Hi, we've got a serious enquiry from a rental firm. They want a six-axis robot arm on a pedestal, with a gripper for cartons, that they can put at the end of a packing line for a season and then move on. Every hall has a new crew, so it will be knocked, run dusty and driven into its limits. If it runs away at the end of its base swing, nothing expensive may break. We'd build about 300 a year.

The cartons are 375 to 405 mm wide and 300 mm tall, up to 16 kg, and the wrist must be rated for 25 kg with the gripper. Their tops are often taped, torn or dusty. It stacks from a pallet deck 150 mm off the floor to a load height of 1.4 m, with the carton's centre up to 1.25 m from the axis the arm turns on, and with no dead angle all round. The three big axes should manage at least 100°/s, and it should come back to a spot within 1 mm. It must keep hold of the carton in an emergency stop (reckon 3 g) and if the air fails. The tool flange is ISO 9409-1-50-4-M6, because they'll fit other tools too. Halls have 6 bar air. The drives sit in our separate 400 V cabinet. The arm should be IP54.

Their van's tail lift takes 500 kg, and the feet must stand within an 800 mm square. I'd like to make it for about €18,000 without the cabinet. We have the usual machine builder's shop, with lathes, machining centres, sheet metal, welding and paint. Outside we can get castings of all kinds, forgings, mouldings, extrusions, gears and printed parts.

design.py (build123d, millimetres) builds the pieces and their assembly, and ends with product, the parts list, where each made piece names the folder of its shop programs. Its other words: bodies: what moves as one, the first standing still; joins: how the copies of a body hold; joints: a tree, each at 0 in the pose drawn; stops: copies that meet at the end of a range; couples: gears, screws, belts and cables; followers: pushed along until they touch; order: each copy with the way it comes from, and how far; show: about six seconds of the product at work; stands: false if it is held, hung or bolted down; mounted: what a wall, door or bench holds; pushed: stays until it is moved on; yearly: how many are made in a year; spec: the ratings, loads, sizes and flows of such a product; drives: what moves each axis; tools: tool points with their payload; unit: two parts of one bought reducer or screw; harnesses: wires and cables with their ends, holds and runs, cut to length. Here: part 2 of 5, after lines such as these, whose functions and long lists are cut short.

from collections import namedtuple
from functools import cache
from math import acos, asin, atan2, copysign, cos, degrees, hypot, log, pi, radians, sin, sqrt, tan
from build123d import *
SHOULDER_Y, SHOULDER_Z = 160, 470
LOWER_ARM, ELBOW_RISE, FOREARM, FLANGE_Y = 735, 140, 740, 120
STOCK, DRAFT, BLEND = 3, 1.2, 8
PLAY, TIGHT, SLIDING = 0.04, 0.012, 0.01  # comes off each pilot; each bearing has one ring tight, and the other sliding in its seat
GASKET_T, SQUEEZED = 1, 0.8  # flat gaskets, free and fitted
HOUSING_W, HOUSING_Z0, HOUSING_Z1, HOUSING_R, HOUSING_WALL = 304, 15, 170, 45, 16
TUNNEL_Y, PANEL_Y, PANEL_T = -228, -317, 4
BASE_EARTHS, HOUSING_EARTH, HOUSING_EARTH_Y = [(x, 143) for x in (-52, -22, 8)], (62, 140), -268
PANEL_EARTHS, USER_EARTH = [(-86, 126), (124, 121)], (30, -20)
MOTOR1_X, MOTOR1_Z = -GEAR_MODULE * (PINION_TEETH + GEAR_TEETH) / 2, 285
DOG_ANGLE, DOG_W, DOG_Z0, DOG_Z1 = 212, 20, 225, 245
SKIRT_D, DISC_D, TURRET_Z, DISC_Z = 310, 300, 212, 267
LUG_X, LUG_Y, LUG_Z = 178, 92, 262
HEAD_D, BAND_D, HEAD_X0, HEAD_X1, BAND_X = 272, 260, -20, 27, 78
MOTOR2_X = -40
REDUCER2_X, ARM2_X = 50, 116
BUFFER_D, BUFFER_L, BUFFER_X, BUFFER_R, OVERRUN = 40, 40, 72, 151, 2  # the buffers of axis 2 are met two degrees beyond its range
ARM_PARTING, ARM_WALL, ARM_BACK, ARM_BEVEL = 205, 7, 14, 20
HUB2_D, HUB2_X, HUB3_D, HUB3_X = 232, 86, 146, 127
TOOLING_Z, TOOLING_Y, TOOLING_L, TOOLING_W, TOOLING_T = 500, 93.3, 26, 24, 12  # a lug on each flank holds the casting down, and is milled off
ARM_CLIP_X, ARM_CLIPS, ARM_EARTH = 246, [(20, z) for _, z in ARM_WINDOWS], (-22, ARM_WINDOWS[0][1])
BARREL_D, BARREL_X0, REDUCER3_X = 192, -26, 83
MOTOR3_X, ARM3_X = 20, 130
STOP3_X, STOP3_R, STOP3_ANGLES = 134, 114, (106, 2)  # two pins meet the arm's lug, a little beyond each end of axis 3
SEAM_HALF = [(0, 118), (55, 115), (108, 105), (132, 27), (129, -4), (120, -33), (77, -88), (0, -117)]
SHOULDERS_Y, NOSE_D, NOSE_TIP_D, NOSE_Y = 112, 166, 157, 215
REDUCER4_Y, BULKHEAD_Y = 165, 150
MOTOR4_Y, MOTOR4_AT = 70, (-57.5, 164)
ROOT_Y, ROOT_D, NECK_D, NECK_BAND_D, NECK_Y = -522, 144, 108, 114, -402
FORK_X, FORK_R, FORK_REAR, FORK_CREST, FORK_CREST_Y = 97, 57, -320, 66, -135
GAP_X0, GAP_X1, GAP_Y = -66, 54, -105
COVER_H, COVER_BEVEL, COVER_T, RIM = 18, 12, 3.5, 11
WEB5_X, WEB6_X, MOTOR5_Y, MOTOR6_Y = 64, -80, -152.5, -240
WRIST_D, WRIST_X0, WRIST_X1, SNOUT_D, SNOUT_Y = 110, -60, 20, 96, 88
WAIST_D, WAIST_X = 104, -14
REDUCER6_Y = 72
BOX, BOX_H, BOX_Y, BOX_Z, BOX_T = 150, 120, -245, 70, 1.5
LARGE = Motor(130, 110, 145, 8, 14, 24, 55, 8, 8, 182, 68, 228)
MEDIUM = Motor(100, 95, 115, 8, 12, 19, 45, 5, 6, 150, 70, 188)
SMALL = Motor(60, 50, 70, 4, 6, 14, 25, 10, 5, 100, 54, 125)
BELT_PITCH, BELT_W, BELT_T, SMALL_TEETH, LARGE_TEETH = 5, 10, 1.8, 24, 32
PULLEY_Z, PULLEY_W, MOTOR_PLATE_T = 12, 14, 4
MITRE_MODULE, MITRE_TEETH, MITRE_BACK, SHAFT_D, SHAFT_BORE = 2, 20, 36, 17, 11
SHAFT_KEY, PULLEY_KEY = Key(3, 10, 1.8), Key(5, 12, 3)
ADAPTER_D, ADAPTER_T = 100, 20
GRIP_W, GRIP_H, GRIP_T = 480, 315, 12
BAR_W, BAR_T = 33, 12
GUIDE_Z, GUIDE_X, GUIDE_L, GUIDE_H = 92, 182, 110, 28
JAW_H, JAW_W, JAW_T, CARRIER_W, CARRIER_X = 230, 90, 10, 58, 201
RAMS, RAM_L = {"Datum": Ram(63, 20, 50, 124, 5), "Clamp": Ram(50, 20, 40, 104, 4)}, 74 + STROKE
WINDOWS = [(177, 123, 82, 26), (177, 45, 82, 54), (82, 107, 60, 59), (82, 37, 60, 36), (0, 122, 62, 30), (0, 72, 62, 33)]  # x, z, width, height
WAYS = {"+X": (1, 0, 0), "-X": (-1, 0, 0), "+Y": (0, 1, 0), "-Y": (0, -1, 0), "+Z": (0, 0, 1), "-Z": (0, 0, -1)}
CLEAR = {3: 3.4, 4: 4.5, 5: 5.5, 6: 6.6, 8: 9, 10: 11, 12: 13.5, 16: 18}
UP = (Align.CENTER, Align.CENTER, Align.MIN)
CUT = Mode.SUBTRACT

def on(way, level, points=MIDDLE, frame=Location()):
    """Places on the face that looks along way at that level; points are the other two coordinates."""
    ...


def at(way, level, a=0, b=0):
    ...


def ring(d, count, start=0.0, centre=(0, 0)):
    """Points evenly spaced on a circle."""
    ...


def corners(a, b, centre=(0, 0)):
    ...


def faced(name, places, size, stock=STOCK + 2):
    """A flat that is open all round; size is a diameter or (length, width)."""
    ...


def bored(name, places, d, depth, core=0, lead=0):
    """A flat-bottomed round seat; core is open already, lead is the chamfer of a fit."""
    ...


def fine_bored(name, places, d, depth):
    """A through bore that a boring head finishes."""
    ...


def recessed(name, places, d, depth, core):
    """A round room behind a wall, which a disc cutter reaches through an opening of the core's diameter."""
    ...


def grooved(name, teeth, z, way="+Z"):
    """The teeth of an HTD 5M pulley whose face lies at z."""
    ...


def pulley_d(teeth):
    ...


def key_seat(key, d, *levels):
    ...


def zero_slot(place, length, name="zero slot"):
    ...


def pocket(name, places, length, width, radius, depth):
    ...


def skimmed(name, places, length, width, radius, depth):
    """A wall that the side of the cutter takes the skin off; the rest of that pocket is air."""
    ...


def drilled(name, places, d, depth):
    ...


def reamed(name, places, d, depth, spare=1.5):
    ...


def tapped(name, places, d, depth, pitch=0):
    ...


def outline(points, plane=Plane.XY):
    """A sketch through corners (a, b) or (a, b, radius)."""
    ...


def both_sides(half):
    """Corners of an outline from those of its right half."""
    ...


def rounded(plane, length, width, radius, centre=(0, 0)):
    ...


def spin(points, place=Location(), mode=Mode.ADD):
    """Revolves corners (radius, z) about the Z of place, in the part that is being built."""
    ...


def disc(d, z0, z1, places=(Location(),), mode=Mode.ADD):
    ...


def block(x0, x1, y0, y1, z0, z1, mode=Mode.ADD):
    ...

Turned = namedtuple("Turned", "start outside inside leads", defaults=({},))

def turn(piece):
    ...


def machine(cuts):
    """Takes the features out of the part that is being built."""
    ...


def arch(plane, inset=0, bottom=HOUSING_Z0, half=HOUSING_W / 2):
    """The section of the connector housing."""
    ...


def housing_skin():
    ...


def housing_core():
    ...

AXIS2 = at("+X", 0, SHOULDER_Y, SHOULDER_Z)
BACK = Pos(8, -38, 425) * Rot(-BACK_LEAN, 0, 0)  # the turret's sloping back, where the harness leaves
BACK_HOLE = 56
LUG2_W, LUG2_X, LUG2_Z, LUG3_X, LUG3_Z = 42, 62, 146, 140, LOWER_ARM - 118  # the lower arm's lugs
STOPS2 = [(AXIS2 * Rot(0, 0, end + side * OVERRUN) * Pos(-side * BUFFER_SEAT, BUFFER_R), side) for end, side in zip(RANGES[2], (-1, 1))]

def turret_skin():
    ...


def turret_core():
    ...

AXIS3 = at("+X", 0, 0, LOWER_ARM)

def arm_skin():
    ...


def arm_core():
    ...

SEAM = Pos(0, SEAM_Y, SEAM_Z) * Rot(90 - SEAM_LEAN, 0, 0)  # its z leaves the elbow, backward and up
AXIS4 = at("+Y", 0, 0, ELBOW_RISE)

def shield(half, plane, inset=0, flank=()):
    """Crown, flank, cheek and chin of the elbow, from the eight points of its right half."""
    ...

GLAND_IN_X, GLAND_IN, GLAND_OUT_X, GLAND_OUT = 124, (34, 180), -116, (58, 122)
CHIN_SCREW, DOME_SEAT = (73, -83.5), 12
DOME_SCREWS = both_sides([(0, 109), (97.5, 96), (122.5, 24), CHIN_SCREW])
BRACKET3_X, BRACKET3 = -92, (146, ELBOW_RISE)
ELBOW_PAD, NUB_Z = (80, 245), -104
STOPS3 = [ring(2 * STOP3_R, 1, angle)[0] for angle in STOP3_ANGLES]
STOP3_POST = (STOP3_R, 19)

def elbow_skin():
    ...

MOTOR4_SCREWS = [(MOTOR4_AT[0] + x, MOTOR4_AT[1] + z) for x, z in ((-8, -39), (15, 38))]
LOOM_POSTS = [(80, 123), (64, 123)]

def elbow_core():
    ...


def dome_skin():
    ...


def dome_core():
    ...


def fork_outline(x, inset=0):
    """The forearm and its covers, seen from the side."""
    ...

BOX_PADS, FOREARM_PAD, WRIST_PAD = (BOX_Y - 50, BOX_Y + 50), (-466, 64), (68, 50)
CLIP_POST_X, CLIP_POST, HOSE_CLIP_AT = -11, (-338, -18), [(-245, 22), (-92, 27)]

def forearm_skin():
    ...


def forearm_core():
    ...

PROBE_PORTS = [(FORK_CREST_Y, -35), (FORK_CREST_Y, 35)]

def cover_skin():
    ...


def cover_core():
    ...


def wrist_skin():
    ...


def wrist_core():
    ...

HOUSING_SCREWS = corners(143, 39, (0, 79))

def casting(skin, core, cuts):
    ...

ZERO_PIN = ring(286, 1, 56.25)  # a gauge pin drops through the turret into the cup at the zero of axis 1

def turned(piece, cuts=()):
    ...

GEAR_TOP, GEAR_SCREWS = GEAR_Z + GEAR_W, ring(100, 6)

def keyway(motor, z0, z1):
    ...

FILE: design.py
# ---------------------------------------------------------------- connector housing and panel

PANEL_SCREWS = [(-143, 25), (143, 25), (-143, 100), (143, 100), (-102, 162), (0, 162), (102, 162), (-90, 23), (90, 23)]
HOUSING_CUTS = [
    faced("joint", on("+Y", TUNNEL_Y, [(0, 92)]), (HOUSING_W + 6, 162), STOCK),
    faced("panel face", on("-Y", PANEL_Y, [(0, 92)]), (HOUSING_W + 6, 162), STOCK),
    bored("screw wells", on("-Y", PANEL_Y, HOUSING_SCREWS), 9.5, TUNNEL_Y - 30 - PANEL_Y),
    drilled("screws", on("+Y", TUNNEL_Y, HOUSING_SCREWS), CLEAR[5], 31),
    tapped("panel screws", on("-Y", PANEL_Y, PANEL_SCREWS), 4, 10),
    bored("earth seat", on("-Y", HOUSING_EARTH_Y - 3, [HOUSING_EARTH]), 26, 3)]
HOUSING_HOLES = [tapped("earth screw", on("-Y", HOUSING_EARTH_Y, [HOUSING_EARTH]), 5, 12)]


def make_connector_housing():
    return casting(housing_skin(), housing_core(), HOUSING_CUTS + HOUSING_HOLES)


def gasket(outside, window, screws, d, way="+Z"):
    """Drawn as cut; its screws squeeze it by a fifth."""
    with BuildPart() as seal:
        extrude(outside, GASKET_T, dir=WAYS[way])
        extrude(window, GASKET_T, dir=WAYS[way], mode=CUT)
        disc(CLEAR[d], 0, GASKET_T, on(way, 0, screws), CUT)
    return seal.part


def make_housing_gasket():  # one shape for both ends of the housing
    return gasket(arch(Plane.XY, 1), arch(Plane.XY, HOUSING_WALL), PANEL_SCREWS + HOUSING_SCREWS, 5)


POWER_AT, POWER_L, SIGNAL_AT, SIGNAL_L = (-113, 86), 103, (-63, 76), 83  # Han 16 B and 10 B: middle, screw pitch
AIR_PORTS, VENT_AT = [(-70, 140), (-41, 140)], (-3, 138)
HATCH_AT, HATCH, USER_AT, USER, LID_T = (72, 136), (92, 42), (48, 70), (172, 84), 3
HATCH_WINDOW, USER_WINDOW = (72, 30), (152, 64)
SOCKET_SCREWS = corners(16, POWER_L / 2, POWER_AT) + corners(16, SIGNAL_L / 2, SIGNAL_AT)
HATCH_SCREWS, USER_SCREWS = corners(41, 16), corners(81, 37) + [(0, -37.5), (0, 37.5)]
PANEL_CUTS = [tapped("sockets", on("+Z", PANEL_T, SOCKET_SCREWS), 4, PANEL_T + 2), tapped("hatch", on("+Z", PANEL_T, HATCH_SCREWS, Pos(*HATCH_AT)), 3, PANEL_T + 2),
              tapped("user plate", on("+Z", PANEL_T, USER_SCREWS, Pos(*USER_AT)), 3, PANEL_T + 2), tapped("earth", on("+Z", PANEL_T, PANEL_EARTHS), 5, PANEL_T + 2),
              tapped("air ports and vent", on("+Z", PANEL_T, [*AIR_PORTS, VENT_AT]), 12, PANEL_T + 3, pitch=1)]


def make_panel():
    with BuildPart() as panel:
        extrude(arch(Plane.XY, 1), PANEL_T)
        for size, centre in (((35, POWER_L - 17), POWER_AT), ((35, SIGNAL_L - 17), SIGNAL_AT), (HATCH_WINDOW, HATCH_AT), (USER_WINDOW, USER_AT)):
            extrude(rounded(Plane.XY, *size, 3, centre), PANEL_T, mode=CUT)
        disc(CLEAR[4], 0, PANEL_T, on("+Z", 0, PANEL_SCREWS), CUT)
        machine(PANEL_CUTS)
    return panel.part


PACK_SCREWS = [(-30, 0), (30, 0)]
HATCH_CUTS = [tapped("battery pack", on("+Z", LID_T, PACK_SCREWS), 3, LID_T + 2)]


def make_battery_hatch():
    with BuildPart() as hatch:
        extrude(rounded(Plane.XY, *HATCH, 3), LID_T)
        disc(CLEAR[3], 0, LID_T, on("+Z", 0, HATCH_SCREWS), CUT)
        machine(HATCH_CUTS)
    return hatch.part


def make_hatch_gasket():
    return gasket(rounded(Plane.XY, *HATCH, 3), rounded(Plane.XY, *HATCH_WINDOW, 3), HATCH_SCREWS, 3)


USER_SOCKETS, BOARD_AT, BOARD, BOARD_T = [(16, 13), (59, 13)], (-38, 0), (70, 56), 1.6
USER_SOCKET_SCREWS, BOARD_SCREWS = [p for centre in USER_SOCKETS for p in corners(11.5, 11.5, centre)], corners(31, 24)
USER_PLATE_CUTS = [tapped("sockets", on("+Z", LID_T, USER_SOCKET_SCREWS), 3, LID_T + 2), reamed("standoffs", on("+Z", LID_T, BOARD_SCREWS, Pos(*BOARD_AT)), 4.2, LID_T + 1),
                   tapped("earth", on("+Z", LID_T, [USER_EARTH]), 5, LID_T + 2)]


def make_user_plate():
    with BuildPart() as plate:
        extrude(rounded(Plane.XY, *USER, 5), LID_T)
        disc(CLEAR[3], 0, LID_T, on("+Z", 0, USER_SCREWS), CUT)
        disc(20, 0, LID_T, on("+Z", 0, USER_SOCKETS), CUT)
        machine(USER_PLATE_CUTS)
    return plate.part


def make_user_gasket():
    return gasket(rounded(Plane.XY, *USER, 5), rounded(Plane.XY, *USER_WINDOW, 3), USER_SCREWS, 3)


def make_battery_board():
    with BuildPart() as board:
        Box(*BOARD, BOARD_T, align=UP)
        disc(3.2, 0, BOARD_T, on("+Z", 0, BOARD_SCREWS), CUT)
    return board.part


# ---------------------------------------------------------------- turret and lower arm

def motor_screws(motor, centre=(0, 0)):
    return ring(motor.pcd, 4, 45, centre)


TURRET_BOLTS = [ring(236, 1, angle)[0] for angle in (-138, -118, -106, -94, -16, -4, 8, 20, 128, 140)]
TURRET_BOLT_Z, TURRET_DOWEL = 256, ring(236, 1, -128) + ring(236, 1, -28)
SHOULDER, PINION_AT = (SHOULDER_Y, SHOULDER_Z), (MOTOR1_X, 0)
CASE2_SCREWS, ARM2_BOLTS, CASE3_SCREWS, ARM3_BOLTS = ring(220, 16), ring(136, 12), ring(167, 12, 15), ring(90, 10)
LUG_SCREWS, BACK_SCREWS = corners(168, LUG_Y) + corners(150, LUG_Y), both_sides([(29, -58), (27, -27), (19, 40)])
LUG_ENDS = [(side * LUG_Y + y, LUG_Z - 9) for side in (1, -1) for y in (-13, 13)]
PAD_HOLES = [p for k in (-13, 13) for p in ((SHOULDER_Y + k, SHOULDER_Z + 118), (SHOULDER_Y - 116, SHOULDER_Z + k))]
# Each of the three large gear rooms has two ports: grease goes in at one, and air and old grease leave by the other.
GREASE1, GREASE2 = at("+Z", DISC_Z - 1, 80, -35), at("+Z", SHOULDER_Z + 140, 10, SHOULDER_Y)
OUTLET1 = at("+Y", SKIRT_D / 2, 0, 233)
BUFFERS = [place * Rot(0, -side * DRAFT, 0) * Pos(0, 0, BUFFER_X) * Rot(0, side * 90, 0) for place, side in STOPS2]
TURRET_CUTS = [
    faced("sole", on("-Z", TURRET_Z), SKIRT_D),
    bored("reducer 1 seat", on("-Z", TURRET_Z), 200, 12, core=170, lead=1),
    bored("bearing seat", on("-Z", 250), 100 + 2 * SLIDING, GEAR_TOP + 12 - 250, core=44, lead=0.5),
    bored("tube seal", on("-Z", GEAR_TOP + 12), 80, 8, core=44, lead=0.5),
    bored("tube way", on("-Z", GEAR_TOP + 20), 66, 13, core=40),
    bored("ring relief", on("-Z", GEAR_TOP + 12), 93, 0.6, core=60),
    bored("flange room", on("+X", BAND_X + 5, [SHOULDER]), 241, BAND_X + 5 - REDUCER2_X, core=176),
    bored("reducer 2 seat", on("+X", REDUCER2_X, [SHOULDER]), 202, 30, core=170, lead=1),
    tapped("reducer 2 screws", on("+Z", REDUCER2_X, CASE2_SCREWS, AXIS2), 8, 16),
    faced("motor 2 pad", on("-X", MOTOR2_X, [SHOULDER]), (144, 144)),
    bored("motor 2 seat", on("-X", MOTOR2_X, [SHOULDER]), LARGE.pilot, 8, core=30, lead=0.5),
    bored("input seal", on("-X", MOTOR2_X + 8, [SHOULDER]), 55, 9, core=26, lead=0.5),
    tapped("motor 2 screws", on("-X", MOTOR2_X, motor_screws(LARGE, SHOULDER)), 8, 18),
    faced("motor 1 pad", on("+Z", MOTOR1_Z, [(MOTOR1_X - 2, 0)]), (110, 116), 7),
    pocket("lugs", on("+Z", LUG_Z + 5, corners(163, LUG_Y)), 50, 58, 9, 5),
    bored("motor 1 seat", on("+Z", MOTOR1_Z, [PINION_AT]), MEDIUM.pilot, 4, lead=0.5),
    bored("pinion room", on("+Z", MOTOR1_Z - 4, [PINION_AT]), 54, 55),
    tapped("motor 1 screws", on("+Z", MOTOR1_Z, motor_screws(MEDIUM, PINION_AT)), 8, 16),
    bored("bolt seats", on("+Z", DISC_Z + 3, TURRET_BOLTS), 18, DISC_Z + 3 - TURRET_BOLT_Z),
    drilled("turret bolts", on("-Z", TURRET_Z, TURRET_BOLTS), CLEAR[10], 46),
    reamed("dowels and zero pin", on("-Z", TURRET_Z, TURRET_DOWEL + ZERO_PIN), 8, 58),
    pocket("dog", on("-Z", DOG_Z0 - 1, [(184, side * (DOG_W / 2 + 15)) for side in (1, -1)], Rot(0, 0, DOG_ANGLE)), 48, 30, 7, DOG_Z1 - DOG_Z0 + 1),
    zero_slot(at("+Z", SHOULDER_Z + 141, 38, SHOULDER_Y), 34),
    tapped("clips", on("+Z", LUG_Z, LUG_SCREWS), 6, 12),
    bored("plug seats", [place * Pos(0, 0, 3) for place in (GREASE1, GREASE2)], 16, 3),
    tapped("grease plugs", [GREASE1, GREASE2], 10, 10, pitch=1),
    drilled("grease way 1", [GREASE1], 6, 18), drilled("grease way 2", [GREASE2], 6, 44),
    skimmed("back", on("+Z", 0, frame=BACK * at("+X", 44, -12, -8) * Rot(0, 0, 90)), 170, 24, 11, 92)]
TURRET_HOLES = [tapped("gland plate", on("-Y", 0, BACK_SCREWS, BACK), 5, 14), tapped("outlet plug", [OUTLET1], 10, 9, pitch=1), drilled("grease outlet", [OUTLET1], 6, 60),
                tapped("buffers", BUFFERS, 8, 13), tapped("for the user's brackets", on("-X", HEAD_X0 - 8, PAD_HOLES) + on("-X", -LUG_X, LUG_ENDS) + on("+X", LUG_X, LUG_ENDS), 5, 8)]


def make_turret():
    return casting(turret_skin(), turret_core(), TURRET_CUTS + TURRET_HOLES)


GLAND_PLATE_T, GLAND_OUTLINE = 3, both_sides([(38, -68, 5), (27, 49, 5)])


def make_gland_plate():
    with BuildPart() as plate:
        extrude(outline(GLAND_OUTLINE), GLAND_PLATE_T)
        disc(40.4, 0, GLAND_PLATE_T, mode=CUT)
        disc(CLEAR[5], 0, GLAND_PLATE_T, on("+Z", 0, BACK_SCREWS), CUT)
    return plate.part


def make_gland_gasket():
    return gasket(outline(GLAND_OUTLINE), Face(Wire.make_circle(BACK_HOLE / 2)), BACK_SCREWS, 5)


Angle = namedtuple("Angle", "foot upright width t screws screw")
HARNESS_BRACKET = Angle(92, 34, 40, 6, [(10, 0), (28, 0)], 6)
CRANK, CRANK_X = 30, 28  # its foot steps back, so that the lower arm clears bracket and clip over the whole stroke of its buffer
HARNESS_BRACKET_CUTS = [tapped("clip", on("+X", HARNESS_BRACKET.foot, [(-CRANK - 10, 24)]), 6, 9)]
LEAD_BRACKET = Angle(68, 95, 44, 5, [(10, 0), (40, 0)], 5)
LEAD_BRACKET_CUTS = [tapped("gland", on("-X", LEAD_BRACKET.foot - LEAD_BRACKET.t, [(0, 74)]), 25, 9, pitch=1.5)]
LOOM_BRACKET = Angle(76, 92, 24, 4, [(8, 0), (24, 0)], 6)
TWIST_BRACKET = LOOM_BRACKET._replace(upright=160)
LOOM_BRACKET_CUTS, TWIST_BRACKET_CUTS = ([tapped("clip", on("+X", angle.foot, [(0, angle.upright - 12)]), 6, 6)] for angle in (LOOM_BRACKET, TWIST_BRACKET))


def bent_angle(angle, cuts):
    foot, upright, width, t = angle[:4]
    with BuildPart() as bracket:
        extrude(outline([(0, 0), (foot, 0, 2 * t), (foot, upright), (foot - t, upright), (foot - t, t, t), (0, t)], Plane.XZ), width / 2, both=True)
        disc(CLEAR[angle.screw], 0, t, on("+Z", 0, angle.screws), CUT)
        machine(cuts)
    return bracket.part


def cranked_strip(length):
    """The harness bracket, seen from above."""
    middle, half = [(0, 0), (CRANK_X, 0, 8), (CRANK_X + CRANK, -CRANK, 8), (length, -CRANK)], HARNESS_BRACKET.width / 2
    return outline([(x, y - side * half, *radius) for side in (1, -1) for x, y, *radius in middle[::side]])


def make_harness_bracket():
    with BuildPart() as bracket:
        add(bent_angle(HARNESS_BRACKET._replace(width=HARNESS_BRACKET.width + 2 * CRANK), HARNESS_BRACKET_CUTS))
        extrude(cranked_strip(HARNESS_BRACKET.foot), HARNESS_BRACKET.upright, mode=Mode.INTERSECT)
    return bracket.part


def make_lead_bracket():
    return bent_angle(LEAD_BRACKET, LEAD_BRACKET_CUTS)


def make_loom_bracket():
    return bent_angle(LOOM_BRACKET, LOOM_BRACKET_CUTS)


def make_twist_bracket():  # holds the forearm's loom on axis 4, far back in the dome
    return bent_angle(TWIST_BRACKET, TWIST_BRACKET_CUTS)


HUB2_SEAT, HUB3_SEAT = 132, 144
ARM_CUTS = [
    bored("reducer 2 seat", on("-X", ARM2_X - 6), 170, 6, core=36, lead=1),
    bored("reducer 3 seat", on("-X", HUB3_X, [(0, LOWER_ARM)]), 125, ARM3_X - HUB3_X, core=30, lead=0.5),
    zero_slot(at("-X", LUG2_X, 0, LUG2_Z) * Rot(0, 0, 90), 32), zero_slot(at("-X", LUG3_X, 0, LUG3_Z) * Rot(0, 0, 90), 40),
    bored("earth seat", [at("-X", ARM_CLIP_X - 3, *ARM_EARTH)], 15, 3),
    bored("bolt seats 2", on("+X", HUB2_SEAT + 3, ARM2_BOLTS), 20, 3),
    bored("bolt seats 3", on("+Z", HUB3_SEAT + 3, ARM3_BOLTS, AXIS3), 17, 3)]
TOOLING_LUGS = both_sides([(TOOLING_Y + TOOLING_L / 2 + 2, TOOLING_Z)])
ARM_TRIM = [pocket("tooling lugs", on("-X", ARM_PARTING - TOOLING_T / 2 - 0.2, TOOLING_LUGS), TOOLING_L + 4, TOOLING_W + 14, 6, TOOLING_T + 0.6)]
ARM_PORTS = [at("-X", ARM2_X + 6), at("-X", ARM3_X + 6, 0, LOWER_ARM)]
ARM_HOLES = [drilled("bolts 2", on("-X", ARM2_X, ARM2_BOLTS), CLEAR[12], 20), drilled("bolts 3", on("-Z", ARM3_X, ARM3_BOLTS, AXIS3), CLEAR[10], 18),
             tapped("grease plugs", ARM_PORTS, 10, 15, pitch=1), tapped("clips", on("-X", ARM_CLIP_X, ARM_CLIPS), 6, 30), tapped("earth", [at("-X", ARM_CLIP_X, *ARM_EARTH)], 5, 10)]


def make_lower_arm():
    return casting(arm_skin(), arm_core(), ARM_CUTS + ARM_TRIM + ARM_HOLES)


# ---------------------------------------------------------------- elbow and axis 4

CASE4_SCREWS, ROOT_SCREWS, SLEEVE_SCREWS = ring(100, 12), ring(130, 12, 15), ring(58, 3, 90)
BULKHEAD_BORE, PULLEY_CARRIER_D = 80, 111
LEAD_BRACKET_AT = Plane((BRACKET3_X, BRACKET3[0], BRACKET3[1] + 25), (0, 0, -1), (-1, 0, 0)).location
ELBOW_CUTS = [
    bored("flange room", on("+X", 125), 186, 125 - REDUCER3_X, core=124),
    bored("reducer 3 seat", on("+X", REDUCER3_X), 150, 21, core=120, lead=1),
    tapped("reducer 3 screws", on("+X", REDUCER3_X, CASE3_SCREWS), 8, 19),
    bored("inlet seat", on("+X", GLAND_IN_X + 6, [GLAND_IN]), 46, 6),
    tapped("inlet gland", on("+X", GLAND_IN_X, [GLAND_IN]), 32, 30, pitch=1.5),
    bored("stop seat", on("+X", STOP3_X + 3, STOPS3[:1]), 35, 3), pocket("stop post", on("+X", STOP3_X + 3, [STOP3_POST]), 40, 70, 9, 3),
    tapped("stop pins", on("+X", STOP3_X, STOPS3), 16, 22),
    zero_slot(at("+X", REDUCER3_X, 0, NUB_Z - 4) * Rot(0, 0, 90), 22),
    bored("motor 3 face", on("-X", MOTOR3_X - STOCK), 140, STOCK, core=20),
    bored("motor 3 seat", on("-X", MOTOR3_X), MEDIUM.pilot, 5, core=20, lead=0.5),
    bored("input seal", on("-X", MOTOR3_X + 5), 47, 9, core=20, lead=0.5),
    tapped("motor 3 screws", on("-X", MOTOR3_X, motor_screws(MEDIUM)), 8, 15),
    drilled("outlet", on("-X", GLAND_OUT_X - 3, [GLAND_OUT]), 23.5, 6), bored("outlet seat", on("-X", GLAND_OUT_X - 3, [GLAND_OUT]), 42, 3, core=14),
    tapped("outlet gland", on("-X", GLAND_OUT_X, [GLAND_OUT]), 25, 28, pitch=1.5),
    pocket("bracket pad", on("-X", BRACKET3_X - 3, [BRACKET3]), 34, 68, 9, 3),
    tapped("bracket screws", on("+Z", 0, LEAD_BRACKET.screws, LEAD_BRACKET_AT), 5, 11),
    faced("nose", on("+Z", NOSE_Y, frame=AXIS4), NOSE_D, STOCK),
    bored("output room", on("+Z", NOSE_Y, frame=AXIS4), 145, 25, core=96),
    bored("reducer 4 seat", on("+Z", NOSE_Y - 25, frame=AXIS4), 120, NOSE_Y - 25 - REDUCER4_Y, core=56, lead=1),
    bored("bulkhead bore", on("+Z", REDUCER4_Y, frame=AXIS4), BULKHEAD_BORE, 18, core=50),
    recessed("bulkhead back", on("+Z", BULKHEAD_Y, frame=AXIS4), PULLEY_CARRIER_D + 1, 6, BULKHEAD_BORE),
    drilled("reducer 4 screws", on("+Z", REDUCER4_Y, CASE4_SCREWS, AXIS4), CLEAR[6], 17),
    bored("posts", on("-Y", MOTOR4_Y + 1, MOTOR4_SCREWS + LOOM_POSTS), 20, MOTOR_PLATE_T - 1),
    tapped("post screws", on("-Y", MOTOR4_Y + MOTOR_PLATE_T, MOTOR4_SCREWS + LOOM_POSTS), 6, 14),
    skimmed("gauge pad", [at("+X", 29, ELBOW_PAD[0], ELBOW_PAD[1] + 12)], 42, 24, 11, 58),
    faced("seam", [SEAM], (270, 242), STOCK),
    tapped("dome screws", on("+Z", 0, DOME_SCREWS, SEAM), 4, 14)]
LEAK_PORT = AXIS4 * Rot(0, 0, 45) * at("+X", NOSE_D / 2 + 1, 0, BULKHEAD_Y + 9)  # for the leak test of elbow and forearm
GREASE3 = Rot(-50, 0, 0) * at("-Z", -BARREL_D / 2, 48)
ELBOW_HOLDS = [STOPS3[1], (STOP3_R, 36)]  # hold the casting on the mill
ELBOW_PILOTS = [drilled("holds", on("+X", STOP3_X + 2, ELBOW_HOLDS) + on("-X", 0, ELBOW_HOLDS), CLEAR[6], 70)]
ELBOW_HOLES = [tapped("plugs", [LEAK_PORT, GREASE3], 10, 9, pitch=1), drilled("leak way", [LEAK_PORT], 4, 48), drilled("grease way", [GREASE3], 6, 27),
               tapped("gauge", on("+Z", ELBOW_PAD[1], [(x, ELBOW_PAD[0]) for x in (-16, 16)]), 5, 8)]


def make_elbow():
    return casting(elbow_skin(), elbow_core(), ELBOW_PILOTS + ELBOW_CUTS + ELBOW_HOLES)


DOME_CUTS = [faced("seam", on("-Z", 0), (272, 242), STOCK), drilled("screws", on("-Z", 0, DOME_SCREWS), CLEAR[4], DOME_SEAT + 1),
             bored("screw wells", on("+Z", 60, DOME_SCREWS), 10, 60 - DOME_SEAT)]


def make_dome():
    return casting(dome_skin(), dome_core(), DOME_CUTS)


def make_dome_gasket():
    return gasket(shield(SEAM_HALF, Plane.XY, 0.5), shield(SEAM_HALF, Plane.XY, 16), DOME_SCREWS, 4)


BELT4_Y, SLEEVE_Y = MOTOR4_Y + PULLEY_Z, FOREARM + ROOT_Y + 4
PULLEY_BEARING_Y, PULLEY_KEY_Y, INPUT4_D = 99, 144, 45
LARGE_PULLEY = Turned(BELT4_Y, [(pulley_d(LARGE_TEETH), BELT4_Y + PULLEY_W), (55 + TIGHT, PULLEY_BEARING_Y + 9), (60, 132), (66, 152)], [(36, 135), (INPUT4_D, 152)])
LARGE_PULLEY_CUTS = [grooved("teeth", LARGE_TEETH, BELT4_Y, "-Z"), pocket("keyway", on("+Z", 152, [(21.5, 0)]), 12, PULLEY_KEY.side, PULLEY_KEY.side / 2, 15)]
LARGE_PULLEY_HOLES = [tapped("set screws", [at("-X", -33, 0, PULLEY_KEY_Y), at("+Y", 33, 0, PULLEY_KEY_Y)], 5, 13)]
PULLEY_CARRIER = Turned(PULLEY_BEARING_Y, [(79, BULKHEAD_Y - 6), (PULLEY_CARRIER_D, BULKHEAD_Y), (BULKHEAD_BORE - PLAY, BULKHEAD_Y + 5)],
                        [(72 + 2 * SLIDING, PULLEY_BEARING_Y + 14), (74, BULKHEAD_Y + 5)], {(72 + 2 * SLIDING, PULLEY_BEARING_Y + 14): (0.6, 3)})
PULLEY_CARRIER_CUTS = [drilled("screws", on("+Z", BULKHEAD_Y, CASE4_SCREWS), CLEAR[6], 7)]


def make_large_pulley():
    return turned(LARGE_PULLEY, LARGE_PULLEY_CUTS + LARGE_PULLEY_HOLES)


def make_pulley_carrier():  # takes the belt's pull beside the teeth; its flange is the washer of the bulkhead screws
    return turned(PULLEY_CARRIER, PULLEY_CARRIER_CUTS)


CABLE_SLEEVE = Turned(BELT4_Y - 6, [(33, SLEEVE_Y), (70, SLEEVE_Y + 4)], [(25, SLEEVE_Y + 4)])
CABLE_SLEEVE_CUTS = [drilled("screws", on("+Z", SLEEVE_Y + 4, SLEEVE_SCREWS), CLEAR[4], 5)]


def make_cable_sleeve():
    return turned(CABLE_SLEEVE, CABLE_SLEEVE_CUTS)


PULLEY_END, PULLEY_RIM = PULLEY_Z + PULLEY_W, 43
MOTOR_PULLEY = Turned(SMALL.shoulder, [(PULLEY_RIM, PULLEY_Z), (pulley_d(SMALL_TEETH), PULLEY_END)], [(SMALL.shaft, PULLEY_END)])
MOTOR_PULLEY_CUTS = [grooved("teeth", SMALL_TEETH, PULLEY_END)]


def make_motor_pulley():
    with BuildPart() as pulley:
        turn(MOTOR_PULLEY)
        machine(MOTOR_PULLEY_CUTS)
        keyway(SMALL, 0, PULLEY_END)
    return pulley.part


def make_pulley_washer():
    with BuildPart() as washer:
        disc(PULLEY_RIM, 0, 2)
        disc(CLEAR[5], 0, 2, mode=CUT)
    return washer.part


PLATE_SLOTS = corners(40, 10)  # between the belt's strands
MOTOR_PLATE_CUTS = [tapped("motor", on("+Z", MOTOR_PLATE_T, motor_screws(SMALL)), 4, MOTOR_PLATE_T + 2)]


def motor_plate(length, width, radius, slots, screw):
    """The slots along x let the belt be tensioned."""
    with BuildPart() as plate:
        with BuildSketch():
            RectangleRounded(length, width, radius)
            Circle(SMALL.pilot / 2 + 0.15, mode=CUT)
            with Locations(*slots):
                SlotCenterToCenter(4, CLEAR[screw], mode=CUT)
        extrude(amount=MOTOR_PLATE_T)
        machine(MOTOR_PLATE_CUTS)
    return plate.part


def make_wrist_motor_plate():
    return motor_plate(98, 62, 8, PLATE_SLOTS, 5)


def make_elbow_motor_plate():
    return motor_plate(60, 94, 16, [(x - MOTOR4_AT[0], MOTOR4_AT[1] - z) for x, z in MOTOR4_SCREWS], 6)


# ---------------------------------------------------------------- forearm and wrist

def on_rim(y):
    """How high the middle of the forearm's rim lies there."""
    end = 0 if y > FORK_CREST_Y else FORK_REAR
    return FORK_R - RIM / 2 + (FORK_CREST - FORK_R) * (y - end) / (FORK_CREST_Y - end)


COVER_SCREWS = [(y, side * on_rim(y)) for y in (0, -95, -206, FORK_REAR) for side in (1, -1)] + [(on_rim(0), 0), (FORK_REAR - on_rim(0), 0)]
CASE5_SCREWS, OUTPUT5_SCREWS, TRUNNION_SCREWS, CASE6_SCREWS = ring(76, 12, 15), ring(96, 12, 15), ring(54, 6), ring(84, 8, 22.5)
CARTRIDGE_D, CASE5_D, FORK_SEAT = 64, 86, 85 + SLIDING
BOX_SCREWS, BOX_WAY = corners(55, 50), (0, -50)

FOREARM_CUTS = [
    *(cut for way, side, web, motor in (("+X", 1, WEB5_X, MOTOR5_Y), ("-X", -1, WEB6_X, MOTOR6_Y)) for cut in (
        faced("cover face", on(way, side * FORK_X, [(FORK_REAR / 2, 0)]), (440, 140), STOCK),
        pocket("motor plate seat", on(way, web + side * 3, [(motor, 0)]), 104, 66, 9, 3),
        bored("hub face", on(way, web + side * 3), 88, 3),
        tapped("motor plate", on(way, web, [(motor + y, z) for y, z in PLATE_SLOTS]), 5, 16),
        tapped("cover screws", on(way, side * FORK_X, COVER_SCREWS), 4, 10))),
    bored("clip seat", on("+X", CLIP_POST_X + 3, [CLIP_POST]), 24, 3), bored("hose clip seat", on("+X", WEB5_X + 3, HOSE_CLIP_AT), 48, 3),
    tapped("clip", on("+X", CLIP_POST_X, [CLIP_POST]), 6, 14), tapped("hose clip", on("+X", WEB5_X, HOSE_CLIP_AT), 6, 16),
    bored("cartridge way", on("+X", WEB5_X), CARTRIDGE_D - 0.6, 13, lead=0.8),
    drilled("reducer 5 screws", on("+X", WEB5_X, CASE5_SCREWS), CLEAR[4], 13),
    bored("bearing way", on("-X", WEB6_X), FORK_SEAT - 0.6, 15, lead=1.3),
    recessed("reducer 5 face", on("-X", GAP_X1 - 6), CASE5_D + 2, 6, CARTRIDGE_D),
    fine_bored("bearing seat", on("-X", WEB6_X), FORK_SEAT, 15),
    fine_bored("cartridge seat", on("-X", GAP_X1), CARTRIDGE_D, 11),
    skimmed("gauge pad", [at("+X", 29, FOREARM_PAD[0] + 2, FOREARM_PAD[1] + 12)], 80, 24, 11, 58),
    faced("root", on("-Y", ROOT_Y), ROOT_D + 4, STOCK),
    bored("reducer 4 seat", on("-Y", ROOT_Y), 100, 4.5, core=56, lead=0.5),
    tapped("root screws", on("-Y", ROOT_Y, ROOT_SCREWS), 5, 14),
    skimmed("box pads", [at(way, side * 72, y, BOX_Z + 12) for way, side in (("+X", 1), ("-X", -1)) for y in BOX_PADS], 66, 24, 11, 73)]
FOREARM_HOLDS = [(-130, -43), (-196, 43), (-286, -39), (-286, 39)]  # hold the casting on the mill
FOREARM_PILOTS = [drilled("holds", on("+X", WEB5_X + 2, FOREARM_HOLDS) + on("-X", WEB6_X - 2, FOREARM_HOLDS), CLEAR[6], 14)]
FOREARM_HOLES = [drilled("cable way", on("+Z", BOX_Z, [BOX_WAY], Pos(0, BOX_Y)), 25, 20), tapped("box screws", on("+Z", BOX_Z, BOX_SCREWS, Pos(0, BOX_Y)), 5, 9),
                 tapped("gauge", on("+Z", FOREARM_PAD[1], corners(21, 18, (0, FOREARM_PAD[0]))), 4, 6)]


def make_forearm():
    return casting(forearm_skin(), forearm_core(), FOREARM_PILOTS + FOREARM_CUTS + FOREARM_HOLES)


COVER_SEAT = 4
COVER_CUTS = [faced("joint", on("-X", 0, [(FORK_REAR / 2, 0)]), (440, 140), STOCK), drilled("screws", on("-X", 0, COVER_SCREWS), CLEAR[4], COVER_SEAT + 1),
              bored("screw wells", on("+X", COVER_H, COVER_SCREWS), 7.6, COVER_H - COVER_SEAT), tapped("ports for the belt gauge", on("+X", COVER_H, PROBE_PORTS), 5, 10)]


def make_side_cover():
    return casting(cover_skin(), cover_core(), COVER_CUTS)


def make_cover_gasket():
    return gasket(fork_outline(0), fork_outline(0, RIM), COVER_SCREWS, 4, "+X")


SEAT_D = 30 + SLIDING  # for the bearings 6903
# The mitre gears run in a closed room, half full of semi-fluid gear grease.
WRIST_FILL, WRIST_DRAIN = at("+Z", WAIST_D / 2 - 2, -37), at("-Z", -WAIST_D / 2, -37)
WRIST_CUTS = [
    bored("reducer 5 room", on("+X", 50), WRIST_D + 3, 50 - WRIST_X1, core=50),
    bored("reducer 5 seat", on("+X", WRIST_X1), 76, 15.5, core=46, lead=0.5),
    tapped("reducer 5 screws", on("+X", WRIST_X1, OUTPUT5_SCREWS), 4, 10),
    faced("trunnion face", on("-X", WRIST_X0), 100, STOCK),
    bored("trunnion way", on("-X", WRIST_X0), 43.4, 16, core=20, lead=0.8),
    fine_bored("trunnion seat", on("+X", WRIST_X0 + 16), 44, 17),
    tapped("trunnion screws", on("-X", WRIST_X0, TRUNNION_SCREWS), 4, 12),
    faced("snout", on("+Y", SNOUT_Y), SNOUT_D + 4, STOCK),
    bored("reducer 6 seat", on("+Y", SNOUT_Y), 72, 17, core=44, lead=0.5),
    bored("bearing seat", on("+Y", 64), SEAT_D, 64 - MITRE_BACK, core=10),
    bored("gear way", on("+Y", MITRE_BACK), 26, 5),
    tapped("reducer 6 screws", on("+Y", SNOUT_Y, CASE6_SCREWS), 4, 10),
    pocket("gauge pad", [at("+Z", WRIST_PAD[1] + 3, 0, WRIST_PAD[0])], 42, 40, 9, 3),
    zero_slot(at("+Z", WRIST_PAD[1], 0, WRIST_PAD[0] + 10) * Rot(0, 0, 90), 16),
    bored("plug seat", [WRIST_FILL * Pos(0, 0, 3)], 16, 3)]
WRIST_HOLES = [tapped("plugs", [WRIST_FILL, WRIST_DRAIN], 10, 15, pitch=1)]


def make_wrist():
    return casting(wrist_skin(), wrist_core(), WRIST_CUTS + WRIST_HOLES)


CARTRIDGE_END = WEB5_X + 6
CARTRIDGE = Turned(GAP_X1 - 7, [(CARTRIDGE_D - PLAY, WEB5_X), (CASE5_D, CARTRIDGE_END)], [(35, GAP_X1), (27, CARTRIDGE_END - 14), (SEAT_D, CARTRIDGE_END)])
CARTRIDGE_CUTS = [drilled("screws", on("+Z", CARTRIDGE_END, CASE5_SCREWS), CLEAR[4], 7)]


def make_bearing_cartridge():
    return turned(CARTRIDGE, CARTRIDGE_CUTS)


RETAINER_T = 1.5


def make_bearing_retainer():  # shuts the bearings into the cartridge
    with BuildPart() as retainer:
        disc(CASE5_D, 0, RETAINER_T)
        disc(26, 0, RETAINER_T, mode=CUT)
        disc(CLEAR[4], 0, RETAINER_T, on("+Z", 0, CASE5_SCREWS), CUT)
    return retainer.part


SPACER_END = REDUCER6_Y - 0.1
BEARING_SPACER = Turned(MITRE_BACK + 14, [(29.9, 67.5), (56, SPACER_END)], [(26, SPACER_END)])


def make_bearing_spacer():  # takes the mitre gears' thrust from the roll bearings to reducer 6
    return turned(BEARING_SPACER)


TRUNNION_END = 4 - WEB6_X
TRUNNION = Turned(MITRE_BACK, [(44 - PLAY, -WRIST_X0), (65 + TIGHT, -WEB6_X), (70, TRUNNION_END)], [(SEAT_D, MITRE_BACK + 7), (26, MITRE_BACK + 14), (24, TRUNNION_END - 7), (SEAT_D, TRUNNION_END)])
TRUNNION_CUTS = [drilled("screws", on("+Z", TRUNNION_END, TRUNNION_SCREWS), CLEAR[4], 25)]


def make_trunnion():
    return turned(TRUNNION, TRUNNION_CUTS)


JOURNAL, THREAD_L, RELIEF_D, RELIEF_W = SHAFT_D + 0.007, 7, 15.5, 2  # k5; the threads are M17 x 1, for locknuts KM3
MITRE_KEY_Z, WAVE_KEY, NUT_Z = 29.5, {5: 39, 6: 79.5}, {5: 26, 6: 86}


def pulley_shaft(tip, steps, web, bore, leads):
    return Turned(tip, [*steps, (21, web + PULLEY_Z), (pulley_d(SMALL_TEETH), web + PULLEY_END)], bore, leads)


TILT_TIP, TILT_END, MITRE_END, MITRE_BORE, ROLL_END = NUT_Z[5] - 1, WEB5_X + PULLEY_END, PULLEY_END - WEB6_X, 10, NUT_Z[6] + 6
TILT_SHAFT = pulley_shaft(TILT_TIP, [(SHAFT_D, TILT_TIP + THREAD_L), (JOURNAL, CARTRIDGE_END)], WEB5_X, [(SHAFT_BORE, TILT_END - 6), (16.5, TILT_END - 5), (19 - TIGHT, TILT_END)], {})
TILT_SHAFT_CUTS = [grooved("teeth", SMALL_TEETH, TILT_END), key_seat(SHAFT_KEY, SHAFT_D, WAVE_KEY[5])]
MITRE_SHAFT = pulley_shaft(16, [(JOURNAL, TRUNNION_END)], -WEB6_X, [(MITRE_BORE, MITRE_END)], {(JOURNAL, 16): (1.1, 4)})
MITRE_SHAFT_CUTS = [grooved("teeth", SMALL_TEETH, MITRE_END), key_seat(SHAFT_KEY, SHAFT_D, MITRE_KEY_Z)]
# In the roll shaft's mouth a lip seal keeps the gears' grease out of reducer 6, and a bearing 6700 behind it centres the liner.
ROLL_TIP, MOUTH_D, MOUTH_END = 16, 15, 23.2
ROLL_SHAFT = Turned(ROLL_TIP, [(JOURNAL, MITRE_BACK + 14), (21, 74), (JOURNAL, ROLL_END - THREAD_L), (SHAFT_D, ROLL_END)],
                    [(MOUTH_D - TIGHT, MOUTH_END), (SHAFT_BORE, ROLL_END)], {(JOURNAL, ROLL_TIP): (0.2, 0.6), (MOUTH_D - TIGHT, ROLL_TIP): (0.2, 0.6), (SHAFT_BORE, MOUTH_END): (0.7, 0.7)})
ROLL_SHAFT_CUTS = [key_seat(SHAFT_KEY, SHAFT_D, MITRE_KEY_Z, WAVE_KEY[6])]


def threaded_shaft(piece, cuts, relief):
    with BuildPart() as shaft:
        turn(piece)
        spin([(RELIEF_D / 2, relief), (10, relief), (10, relief + RELIEF_W), (RELIEF_D / 2, relief + RELIEF_W)], mode=CUT)
        machine(cuts)
    return shaft.part


def make_tilt_shaft():
    return threaded_shaft(TILT_SHAFT, TILT_SHAFT_CUTS, TILT_TIP + THREAD_L - RELIEF_W)


def make_mitre_shaft():
    return turned(MITRE_SHAFT, MITRE_SHAFT_CUTS)


def make_roll_shaft():
    return threaded_shaft(ROLL_SHAFT, ROLL_SHAFT_CUTS, ROLL_END - THREAD_L)


# Both liners and the bend between them are one closed conduit, in which the clamp's hoses and wires lie still. It is only plugged together, on O-rings,
# and tabs in the liners' slots make it turn with the wrist.
LINER_D, LINER_WALL, BEND_R, BEND_D, BEND_END, UNION_Y = 10, 0.5, 7, 15, 15, FLANGE_Y + 4
RECESS_Y = FLANGE_Y - 6  # floor of the tool flange's recess, and foot of its rim; the roll liner ends below it, so that any tool fits
TAB_W, TAB_L, LINER_CORD, LINER_GROOVE_D, BEND_GROOVE, HUB_GROOVE = 3, 3.5, 1.5, 12.4, 12.5, 21
COLLAR_END, LINER_COLLAR_D, REEL_SCREWS = TILT_END + 5, 30, ring(24, 2, 75)
TILT_LINER, ROLL_LINER = (BEND_R + 0.3, COLLAR_END), (BEND_R, RECESS_Y - 0.5)
TILT_LINER_CUTS = [pocket("slots for the bend", [Rot(0, 0, angle) * at("+X", LINER_D / 2, 0, BEND_R) * Rot(0, 0, 90) for angle in (0, 180)], 2 * TAB_L + 0.6, TAB_W, TAB_W / 2, 1.5)]
ROLL_LINER_CUTS = [*TILT_LINER_CUTS, pocket("slot for the stem", [at("+X", LINER_D / 2, 0, RECESS_Y) * Rot(0, 0, 90)], 9.2, TAB_W, TAB_W / 2, 1.5)]
LINER_COLLAR = Turned(TILT_END, [(12.6, TILT_END + 1), (LINER_COLLAR_D, COLLAR_END)], [(LINER_D, COLLAR_END)], {(12.6, TILT_END): (0.2, 0.2), (LINER_D, TILT_END): (0.2, 0.2)})
LINER_COLLAR_CUTS = [tapped("reel", on("+Z", COLLAR_END, REEL_SCREWS), 3, 5)]


def liner(start, end, cuts=()):
    with BuildPart() as tube:
        disc(LINER_D - PLAY, start, end)
        disc(LINER_D - 2 * LINER_WALL, start, end, mode=CUT)
        machine(cuts)
    return tube.part


def make_tilt_liner():
    return liner(*TILT_LINER, TILT_LINER_CUTS)


def make_roll_liner():
    return liner(*ROLL_LINER, ROLL_LINER_CUTS)


def make_liner_collar():
    """The tilt liner's shoulder on its bearing. It carries the reel; two longer screws in its threads jack liner and bearing out of the shaft"""
    return turned(LINER_COLLAR, LINER_COLLAR_CUTS)


def liner_groove(place):
    disc(LINER_GROOVE_D, -1, 1, [place], CUT)


def make_conduit_bend():
    with BuildPart() as bend:
        with BuildSketch(Plane.YZ.offset(BEND_R)):
            Circle(BEND_R - 0.5)
            Circle(LINER_D / 2 - LINER_WALL, mode=CUT)
        revolve(axis=Axis((BEND_R, BEND_R, 0), (0, 0, -1)), revolution_arc=90)
        for leg in (at("+X", 0), at("+Y", 0)):
            spin([(LINER_D / 2 + 0.1, BEND_R), (BEND_R - 0.5, BEND_R), (BEND_D / 2, BEND_R + 3), (BEND_D / 2, BEND_END), (LINER_D / 2 + 0.8, BEND_END), (LINER_D / 2 + 0.1, BEND_END - 1)], leg)
            liner_groove(leg * Pos(0, 0, BEND_GROOVE))
            with BuildSketch(*(Plane(leg * Rot(0, 0, angle) * at("+X", LINER_D / 2 - LINER_WALL + 0.05, 0, BEND_R + TAB_L / 2 - 0.8)) for angle in (0, 180))):
                SlotOverall(TAB_L + 1.6, TAB_W - 0.1, rotation=90)
            extrude(amount=1)
    return bend.part


REEL_D, REEL_DRUM, REEL_X0, REEL_X1, REEL_TIE, REEL_SEAT = 84, 34, TILT_END + 1, TILT_END + 12, (23, 12), COLLAR_END + 2


def make_hose_reel():
    """The hoses leave its flared mouth, are tied to its arm, and take up the turn of axis 5 in a loose coil round its drum"""
    with BuildPart() as reel:
        seat, bore = LINER_COLLAR_D / 2 + 0.15, LINER_D / 2 - LINER_WALL - 0.1
        spin([(seat, REEL_X0), (REEL_D / 2, REEL_X0), (REEL_D / 2, REEL_X0 + 2, 1.5), (REEL_DRUM / 2, REEL_X0 + 2, 1), (REEL_DRUM / 2, REEL_X1, 1), (bore, REEL_X1, 5.5),
              (bore, COLLAR_END), (seat, COLLAR_END)])
        x, y = REEL_TIE
        extrude(outline([(REEL_DRUM / 2 - 2, -4), (x + 3, -4, 3), (x + 3, y + 6, 2), (x - 3, y + 6, 2), (x - 3, 4), (REEL_DRUM / 2 - 2, 4)], Plane.XY.offset(REEL_X1 - 3)), 2.8)
        disc(CLEAR[3], COLLAR_END, REEL_X1, on("+Z", 0, REEL_SCREWS), CUT)
        disc(6.2, REEL_SEAT, REEL_X1, on("+Z", 0, REEL_SCREWS), CUT)
    return reel.part


# The tool flange's threads, dowel hole, recess and rim are ISO 9409-1-50-4-M6; its own screws notch the rim.
FLANGE_SEAT = RECESS_Y - 2.4  # the button heads, 2.2 high, lie below the rim's foot
FLANGE_BACK, FLANGE_SCREWS, TOOL_SCREWS, TOOL_DOWEL = FLANGE_Y - 12, ring(58, 8, 22.5), ring(50, 4, 45), [(0, 25)]
TOOL_FLANGE = Turned(FLANGE_BACK - 3, [(30 - PLAY, FLANGE_BACK), (84, RECESS_Y), (63 - PLAY, FLANGE_Y)], [(19, FLANGE_BACK + 4), (14, RECESS_Y), (31.5, FLANGE_Y)])
TOOL_FLANGE_CUTS = [bored("screw seats", on("+Z", FLANGE_Y, FLANGE_SCREWS), 8, FLANGE_Y - FLANGE_SEAT), zero_slot(at("+Z", RECESS_Y, 0, 42) * Rot(0, 0, 90), 12)]
TOOL_FLANGE_HOLES = [drilled("screws", on("+Z", FLANGE_SEAT, FLANGE_SCREWS), CLEAR[4], 7), tapped("tool screws", on("+Z", FLANGE_Y, TOOL_SCREWS), 6, 15),
                     reamed("dowel", on("+Z", FLANGE_Y, TOOL_DOWEL), 6, 13)]


def make_tool_flange():
    return turned(TOOL_FLANGE, TOOL_FLANGE_CUTS + TOOL_FLANGE_HOLES)


# ---------------------------------------------------------------- valve box and gripper

BOX_FLOOR, BOX_FLOOR_T, BOX_LIFT = BOX - 2 * BOX_T - 0.2, 10, 1
VALVE_SCREWS, HOOD_SCREWS = [(-42, 42), (42, 42)], [(-62, 6), (62, 6)]
SILENCER_AT, SILENCER_D, SILENCER_PITCH = (0, 92), 16.66, 1.34  # G 3/8
BOX_FLOOR_CUTS = [drilled("screws", on("+Z", BOX_FLOOR_T, BOX_SCREWS), CLEAR[5], 11), tapped("valve", on("+Z", BOX_FLOOR_T, VALVE_SCREWS), 4, 12),
                  tapped("hood", on("+Y", BOX_FLOOR / 2, HOOD_SCREWS) + on("-Y", -BOX_FLOOR / 2, HOOD_SCREWS), 3, 8)]


def make_box_floor():
    with BuildPart() as floor:
        extrude(rounded(Plane.XY, BOX_FLOOR, BOX_FLOOR, 2), BOX_FLOOR_T)
        disc(30, 0, BOX_FLOOR_T, on("+Z", 0, [BOX_WAY]), CUT)
        machine(BOX_FLOOR_CUTS)
    return floor.part


def hood_block(inset):
    """The hood's outside, or its room, with every edge round but those of the foot."""
    with BuildPart() as full:
        with Locations((0, 0, BOX_LIFT)):
            Box(BOX - 2 * inset, BOX - 2 * inset, BOX_H - BOX_LIFT - inset, align=UP)
        fillet(full.edges().sort_by(Axis.Z)[4:], 2 * BOX_T - inset)
    return full.part


def make_valve_box():
    """A lid with four folded walls, welded shut at the corners; a silencer in the rear one lets the exhaust out."""
    with BuildPart() as box:
        add(hood_block(0))
        add(hood_block(BOX_T), mode=CUT)
        disc(SILENCER_D + 0.4, BOX / 2 - 5, BOX, on("-Y", 0, [SILENCER_AT]), CUT)
        disc(CLEAR[3], -BOX, BOX, on("+Y", 0, HOOD_SCREWS), CUT)
    return box.part


GRIP_Y, GRIP_PILOT, UNION_D = FLANGE_Y + ADAPTER_T, 38, 30
GRIP_SCREWS = [p for angle in (60, 90, 120) for p in ring(82, 2, angle)]  # between the cylinders, so that the clamp comes off as a unit
UNION_SCREW = at("-X", -ADAPTER_D / 2, 0, GRIP_Y - 9)
ADAPTER = Turned(FLANGE_Y - 5, [(31.5 - PLAY, FLANGE_Y), (ADAPTER_D, GRIP_Y), (GRIP_PILOT - PLAY, GRIP_Y + 4)], [(18, UNION_Y), (UNION_D, GRIP_Y + 4)])
ADAPTER_CUTS = [bored("screw seats", on("+Z", GRIP_Y, TOOL_SCREWS), 11, 9)]
ADAPTER_HOLES = [drilled("screws", on("+Z", GRIP_Y - 9, TOOL_SCREWS), CLEAR[6], 12), tapped("plate screws", on("+Z", GRIP_Y, GRIP_SCREWS), 6, 13),
                 reamed("dowel", on("+Z", GRIP_Y, TOOL_DOWEL), 6, ADAPTER_T + 1)]
ADAPTER_CROSS = [drilled("key way", [UNION_SCREW], CLEAR[6], 20), tapped("set screw", [UNION_SCREW * Pos(0, 0, -20)], 6, 18)]


def make_adapter():
    return turned(ADAPTER, ADAPTER_CUTS + ADAPTER_HOLES + ADAPTER_CROSS)


BAR_Z, BAR_SCREWS = (GRIP_H - BAR_T) / 2, [(x, 0) for x in range(-200, 201, 100)]
EDGE_SCREWS = [(x, side * BAR_Z) for x, _ in BAR_SCREWS for side in (1, -1)]
GUIDE_HOLES = (-30, 30)
GUIDE_SCREWS = [p for x in GUIDE_HOLES for p in corners(GUIDE_X + x, GUIDE_Z)]
CYLINDER_X, CHECK_Z = 30, 98
CHECK_SCREWS = [(-16, CHECK_Z), (16, CHECK_Z)]


def cylinder_feet(ram, side=1):
    """At its corners, so that the barrel stiffens the plate."""
    return [(side * x, y * (ram.wide / 2 - 8)) for x in (37, 124) for y in (-1, 1)]


CYLINDER_SCREWS = [p for ram, side in zip(RAMS.values(), (1, -1)) for p in cylinder_feet(ram, side)]
GRIP_CUTS = [bored("pilot", on("+Z", GRIP_T), GRIP_PILOT, GRIP_T + 0.5), bored("screw seats", on("+Z", GRIP_T, GRIP_SCREWS), 11, 6.5),
             *(pocket(f"{name} seat", [at("+Z", GRIP_T, side * (CYLINDER_X + RAM_L / 2))], RAM_L + 4, ram.wide + 4, 6.5, ram.sunk) for (name, ram), side in zip(RAMS.items(), (1, -1))),
             # Here and in bars, carriers and jaws, hollows bring the clamp down to 9 kg
             pocket("middle hollows", on("+Z", GRIP_T, both_sides([(192, 0)])), 84, 28, 6.5, 9),
             *(pocket("end hollows", [place * Rot(0, 0, 90) for place in on("+Z", GRIP_T, corners(229, y))], length, 14, 6.5, 9) for y, length in ((49, 60), (123, 38)))]
GRIP_HOLES = [
    drilled("adapter screws", on("+Z", GRIP_T - 6.5, GRIP_SCREWS), CLEAR[6], 6), reamed("dowel", on("-Z", 0, TOOL_DOWEL), 6, 7, 0.5),
    drilled("edge bars", on("+Z", GRIP_T, EDGE_SCREWS), CLEAR[5], GRIP_T + 1),
    tapped("guides and check block", on("+Z", GRIP_T, GUIDE_SCREWS + CHECK_SCREWS), 4, GRIP_T + 2), tapped("cylinders", on("+Z", GRIP_T, CYLINDER_SCREWS), 5, GRIP_T + 2)]


def make_gripper_plate():
    with BuildPart() as plate:
        with BuildSketch():
            RectangleRounded(GRIP_W, GRIP_H, 1)
            for x, z, width, height in WINDOWS:
                with Locations(*set(corners(x, z))):
                    RectangleRounded(width, height, 6, mode=CUT)
        extrude(amount=GRIP_T)
        machine(GRIP_CUTS + GRIP_HOLES)
    return plate.part


BAR_CUTS = [pocket("hollows", on("-Y", -BAR_T / 2, [(x + 50, BAR_W / 2) for x, _ in BAR_SCREWS[:-1]]), 88, BAR_W - 7, 6.5, BAR_T - 2.5),
            pocket("end hollows", on("-Y", -BAR_T / 2, both_sides([(221, BAR_W / 2)])), 30, BAR_W - 7, 6.5, BAR_T - 2.5)]
BAR_HOLES = [tapped("screws", on("-Z", 0, BAR_SCREWS), 5, 10)]


def make_edge_bar():
    with BuildPart() as bar:
        Box(GRIP_W, BAR_T, BAR_W, align=UP)
        machine(BAR_CUTS + BAR_HOLES)
    return bar.part


BLOCK_SCREWS, ROD_BLOCK_SCREWS = corners(13, 13, (0, GUIDE_Z)) + corners(13, 13, (0, -GUIDE_Z)), [(0, -15), (0, 15)]
JAW_SCREW_PITCH = 18  # three screws stand in line with each pad, where the grip prises the jaw off its carrier
JAW_SCREWS = both_sides([(z, JAW_T / 2) for z in (35, GUIDE_Z - JAW_SCREW_PITCH, GUIDE_Z, GUIDE_Z + JAW_SCREW_PITCH)])
CARRIER_CUTS = [drilled("blocks", on("+Z", JAW_T, BLOCK_SCREWS), CLEAR[4], JAW_T + 1), drilled("rod block", on("+Z", JAW_T, ROD_BLOCK_SCREWS), CLEAR[6], JAW_T + 1),
                tapped("jaw", on("+X", CARRIER_W / 2, JAW_SCREWS), 5, 12)]
CARRIER_NOTCH = 22  # passes over the cylinder


def make_jaw_carrier():
    with BuildPart() as carrier:
        Box(CARRIER_W, JAW_H, JAW_T, align=UP)
        extrude(rounded(Plane.XY, 2 * CARRIER_NOTCH, RAMS["Datum"].wide + 8, 6, (-CARRIER_W / 2, 0)), JAW_T, mode=CUT)
        disc(20, 0, JAW_T, [Pos(0, GUIDE_Z), Pos(0, -GUIDE_Z)], CUT)
        machine(CARRIER_CUTS)
    return carrier.part


PAD_L, PAD_W, PAD_T, PAD_R = 46, 60, 5, 4
PADS = both_sides([((JAW_H - PAD_L) / 2, JAW_W - PAD_W / 2)])  # in the outer corners of a jaw, against the carton's twist
PAD_SCREWS = [(z, JAW_W - 7) for z in (-100, -35, 35, 100)]
JAW_CUTS = [pocket("hollow", [at("-Z", 0, 0, 47)], 116, 58, 9, JAW_T - 3)]
JAW_HOLES = [drilled("screws", on("+Z", JAW_T, JAW_SCREWS), CLEAR[5], JAW_T + 1), tapped("for longer fingers", on("+Z", JAW_T, PAD_SCREWS), 5, JAW_T + 2)]


def make_jaw():
    with BuildPart() as jaw:
        block(-JAW_H / 2, JAW_H / 2, 0, JAW_W, 0, JAW_T)
        machine(JAW_CUTS + JAW_HOLES)
    return jaw.part


def make_jaw_pad():
    with BuildPart() as pad:
        extrude(rounded(Plane.XY, PAD_L, PAD_W, PAD_R), PAD_T)
    return pad.part


ROD_BLOCK, ROD_DROP = (16, 48, 20), GUIDE_H + RAMS["Clamp"].sunk - RAMS["Clamp"].thick / 2  # upside down, it fits the datum cylinder
ROD_BLOCK_CUTS = [tapped("carrier", on("+Z", 0, ROD_BLOCK_SCREWS), 6, ROD_BLOCK[2] + 2),
                  drilled("rod", on("+X", ROD_BLOCK[0] / 2, [(0, -ROD_DROP)]), CLEAR[8], ROD_BLOCK[0] + 1)]


def make_rod_block():
    with BuildPart() as lug:
        Box(*ROD_BLOCK, align=(Align.CENTER, Align.CENTER, Align.MAX))
        machine(ROD_BLOCK_CUTS)
    return lug.part


# ---------------------------------------------------------------- bought: servo motors (flange on z = 0, shaft toward -z, sockets toward +y)

def socket_z(motor):
    """Where the power socket and the encoder socket stand along the motor."""
    return (motor.body - 32 if motor != SMALL else 60), motor.length - 12


def socket_places(motor):
    return [at("+Y", y, 0, z) for y, z in zip((motor.side / 2 + 14, motor.cap / 2 + 8), socket_z(motor))]


def brake_r(motor):
    return max(motor.cap / 2 - 2, motor.side / 2 - 16)


def make_stator(motor):
    half, notch = motor.side / 2, motor.pcd / 2 / sqrt(2) - motor.screw - 1
    with BuildPart() as stator:
        with BuildSketch() as flange:
            Rectangle(motor.side, motor.side)
            chamfer(flange.vertices(), 0.05 * motor.side)
            with Locations(*motor_screws(motor)):
                Circle(CLEAR[motor.screw] / 2, mode=CUT)
        extrude(amount=motor.flange)
        step = 0.05 * motor.side * (motor != SMALL)
        edge = [(notch - 4 - step, -half), (notch - step, 3 - half), *[(notch, 3 - half)] * bool(step)]
        flank = [*edge, (notch, -notch, 3), *((-b, -a) for a, b in edge[::-1])]
        section = outline(both_sides(flank + [(p[0], -p[1], *p[2:]) for p in flank[::-1]]))
        extrude(section, motor.body)
        if motor != SMALL:  # the seams between the frame and its end shields
            with BuildSketch(*(Plane.XY.offset(z) for z in (2 * motor.flange, motor.body - 12)[:1 + (motor == MEDIUM)])):
                Rectangle(motor.side + 2, motor.side + 2)
                add(section.scale(0.98), mode=CUT)
            extrude(amount=1, mode=CUT)
        disc(motor.pilot - PLAY, -3, 0)
        power = socket_z(motor)[0]
        if motor == SMALL:
            block(-9, 9, half, half + 10, power - 8, power + 8)
        else:
            block(-16, 16, half, half + 6, power - 16, power + 16)
            disc(23, -8, 0, socket_places(motor)[:1])
        journal = motor.shaft / 2 + 3
        spin([(0, -3), (journal, -3), (journal, 18), (0.27 * motor.side, 18), (0.27 * motor.side, motor.body - 40), (journal, motor.body - 40), (journal, motor.body - 30),
              (brake_r(motor), motor.body - 30), (brake_r(motor), motor.body - 2), (7, motor.body - 2), (7, motor.body), (0, motor.body)], mode=CUT)
    return stator.part


def rotor_cuts(motor):
    return [tapped("end screw", on("-Z", -motor.reach), 5 if motor == SMALL else 6, 14)]
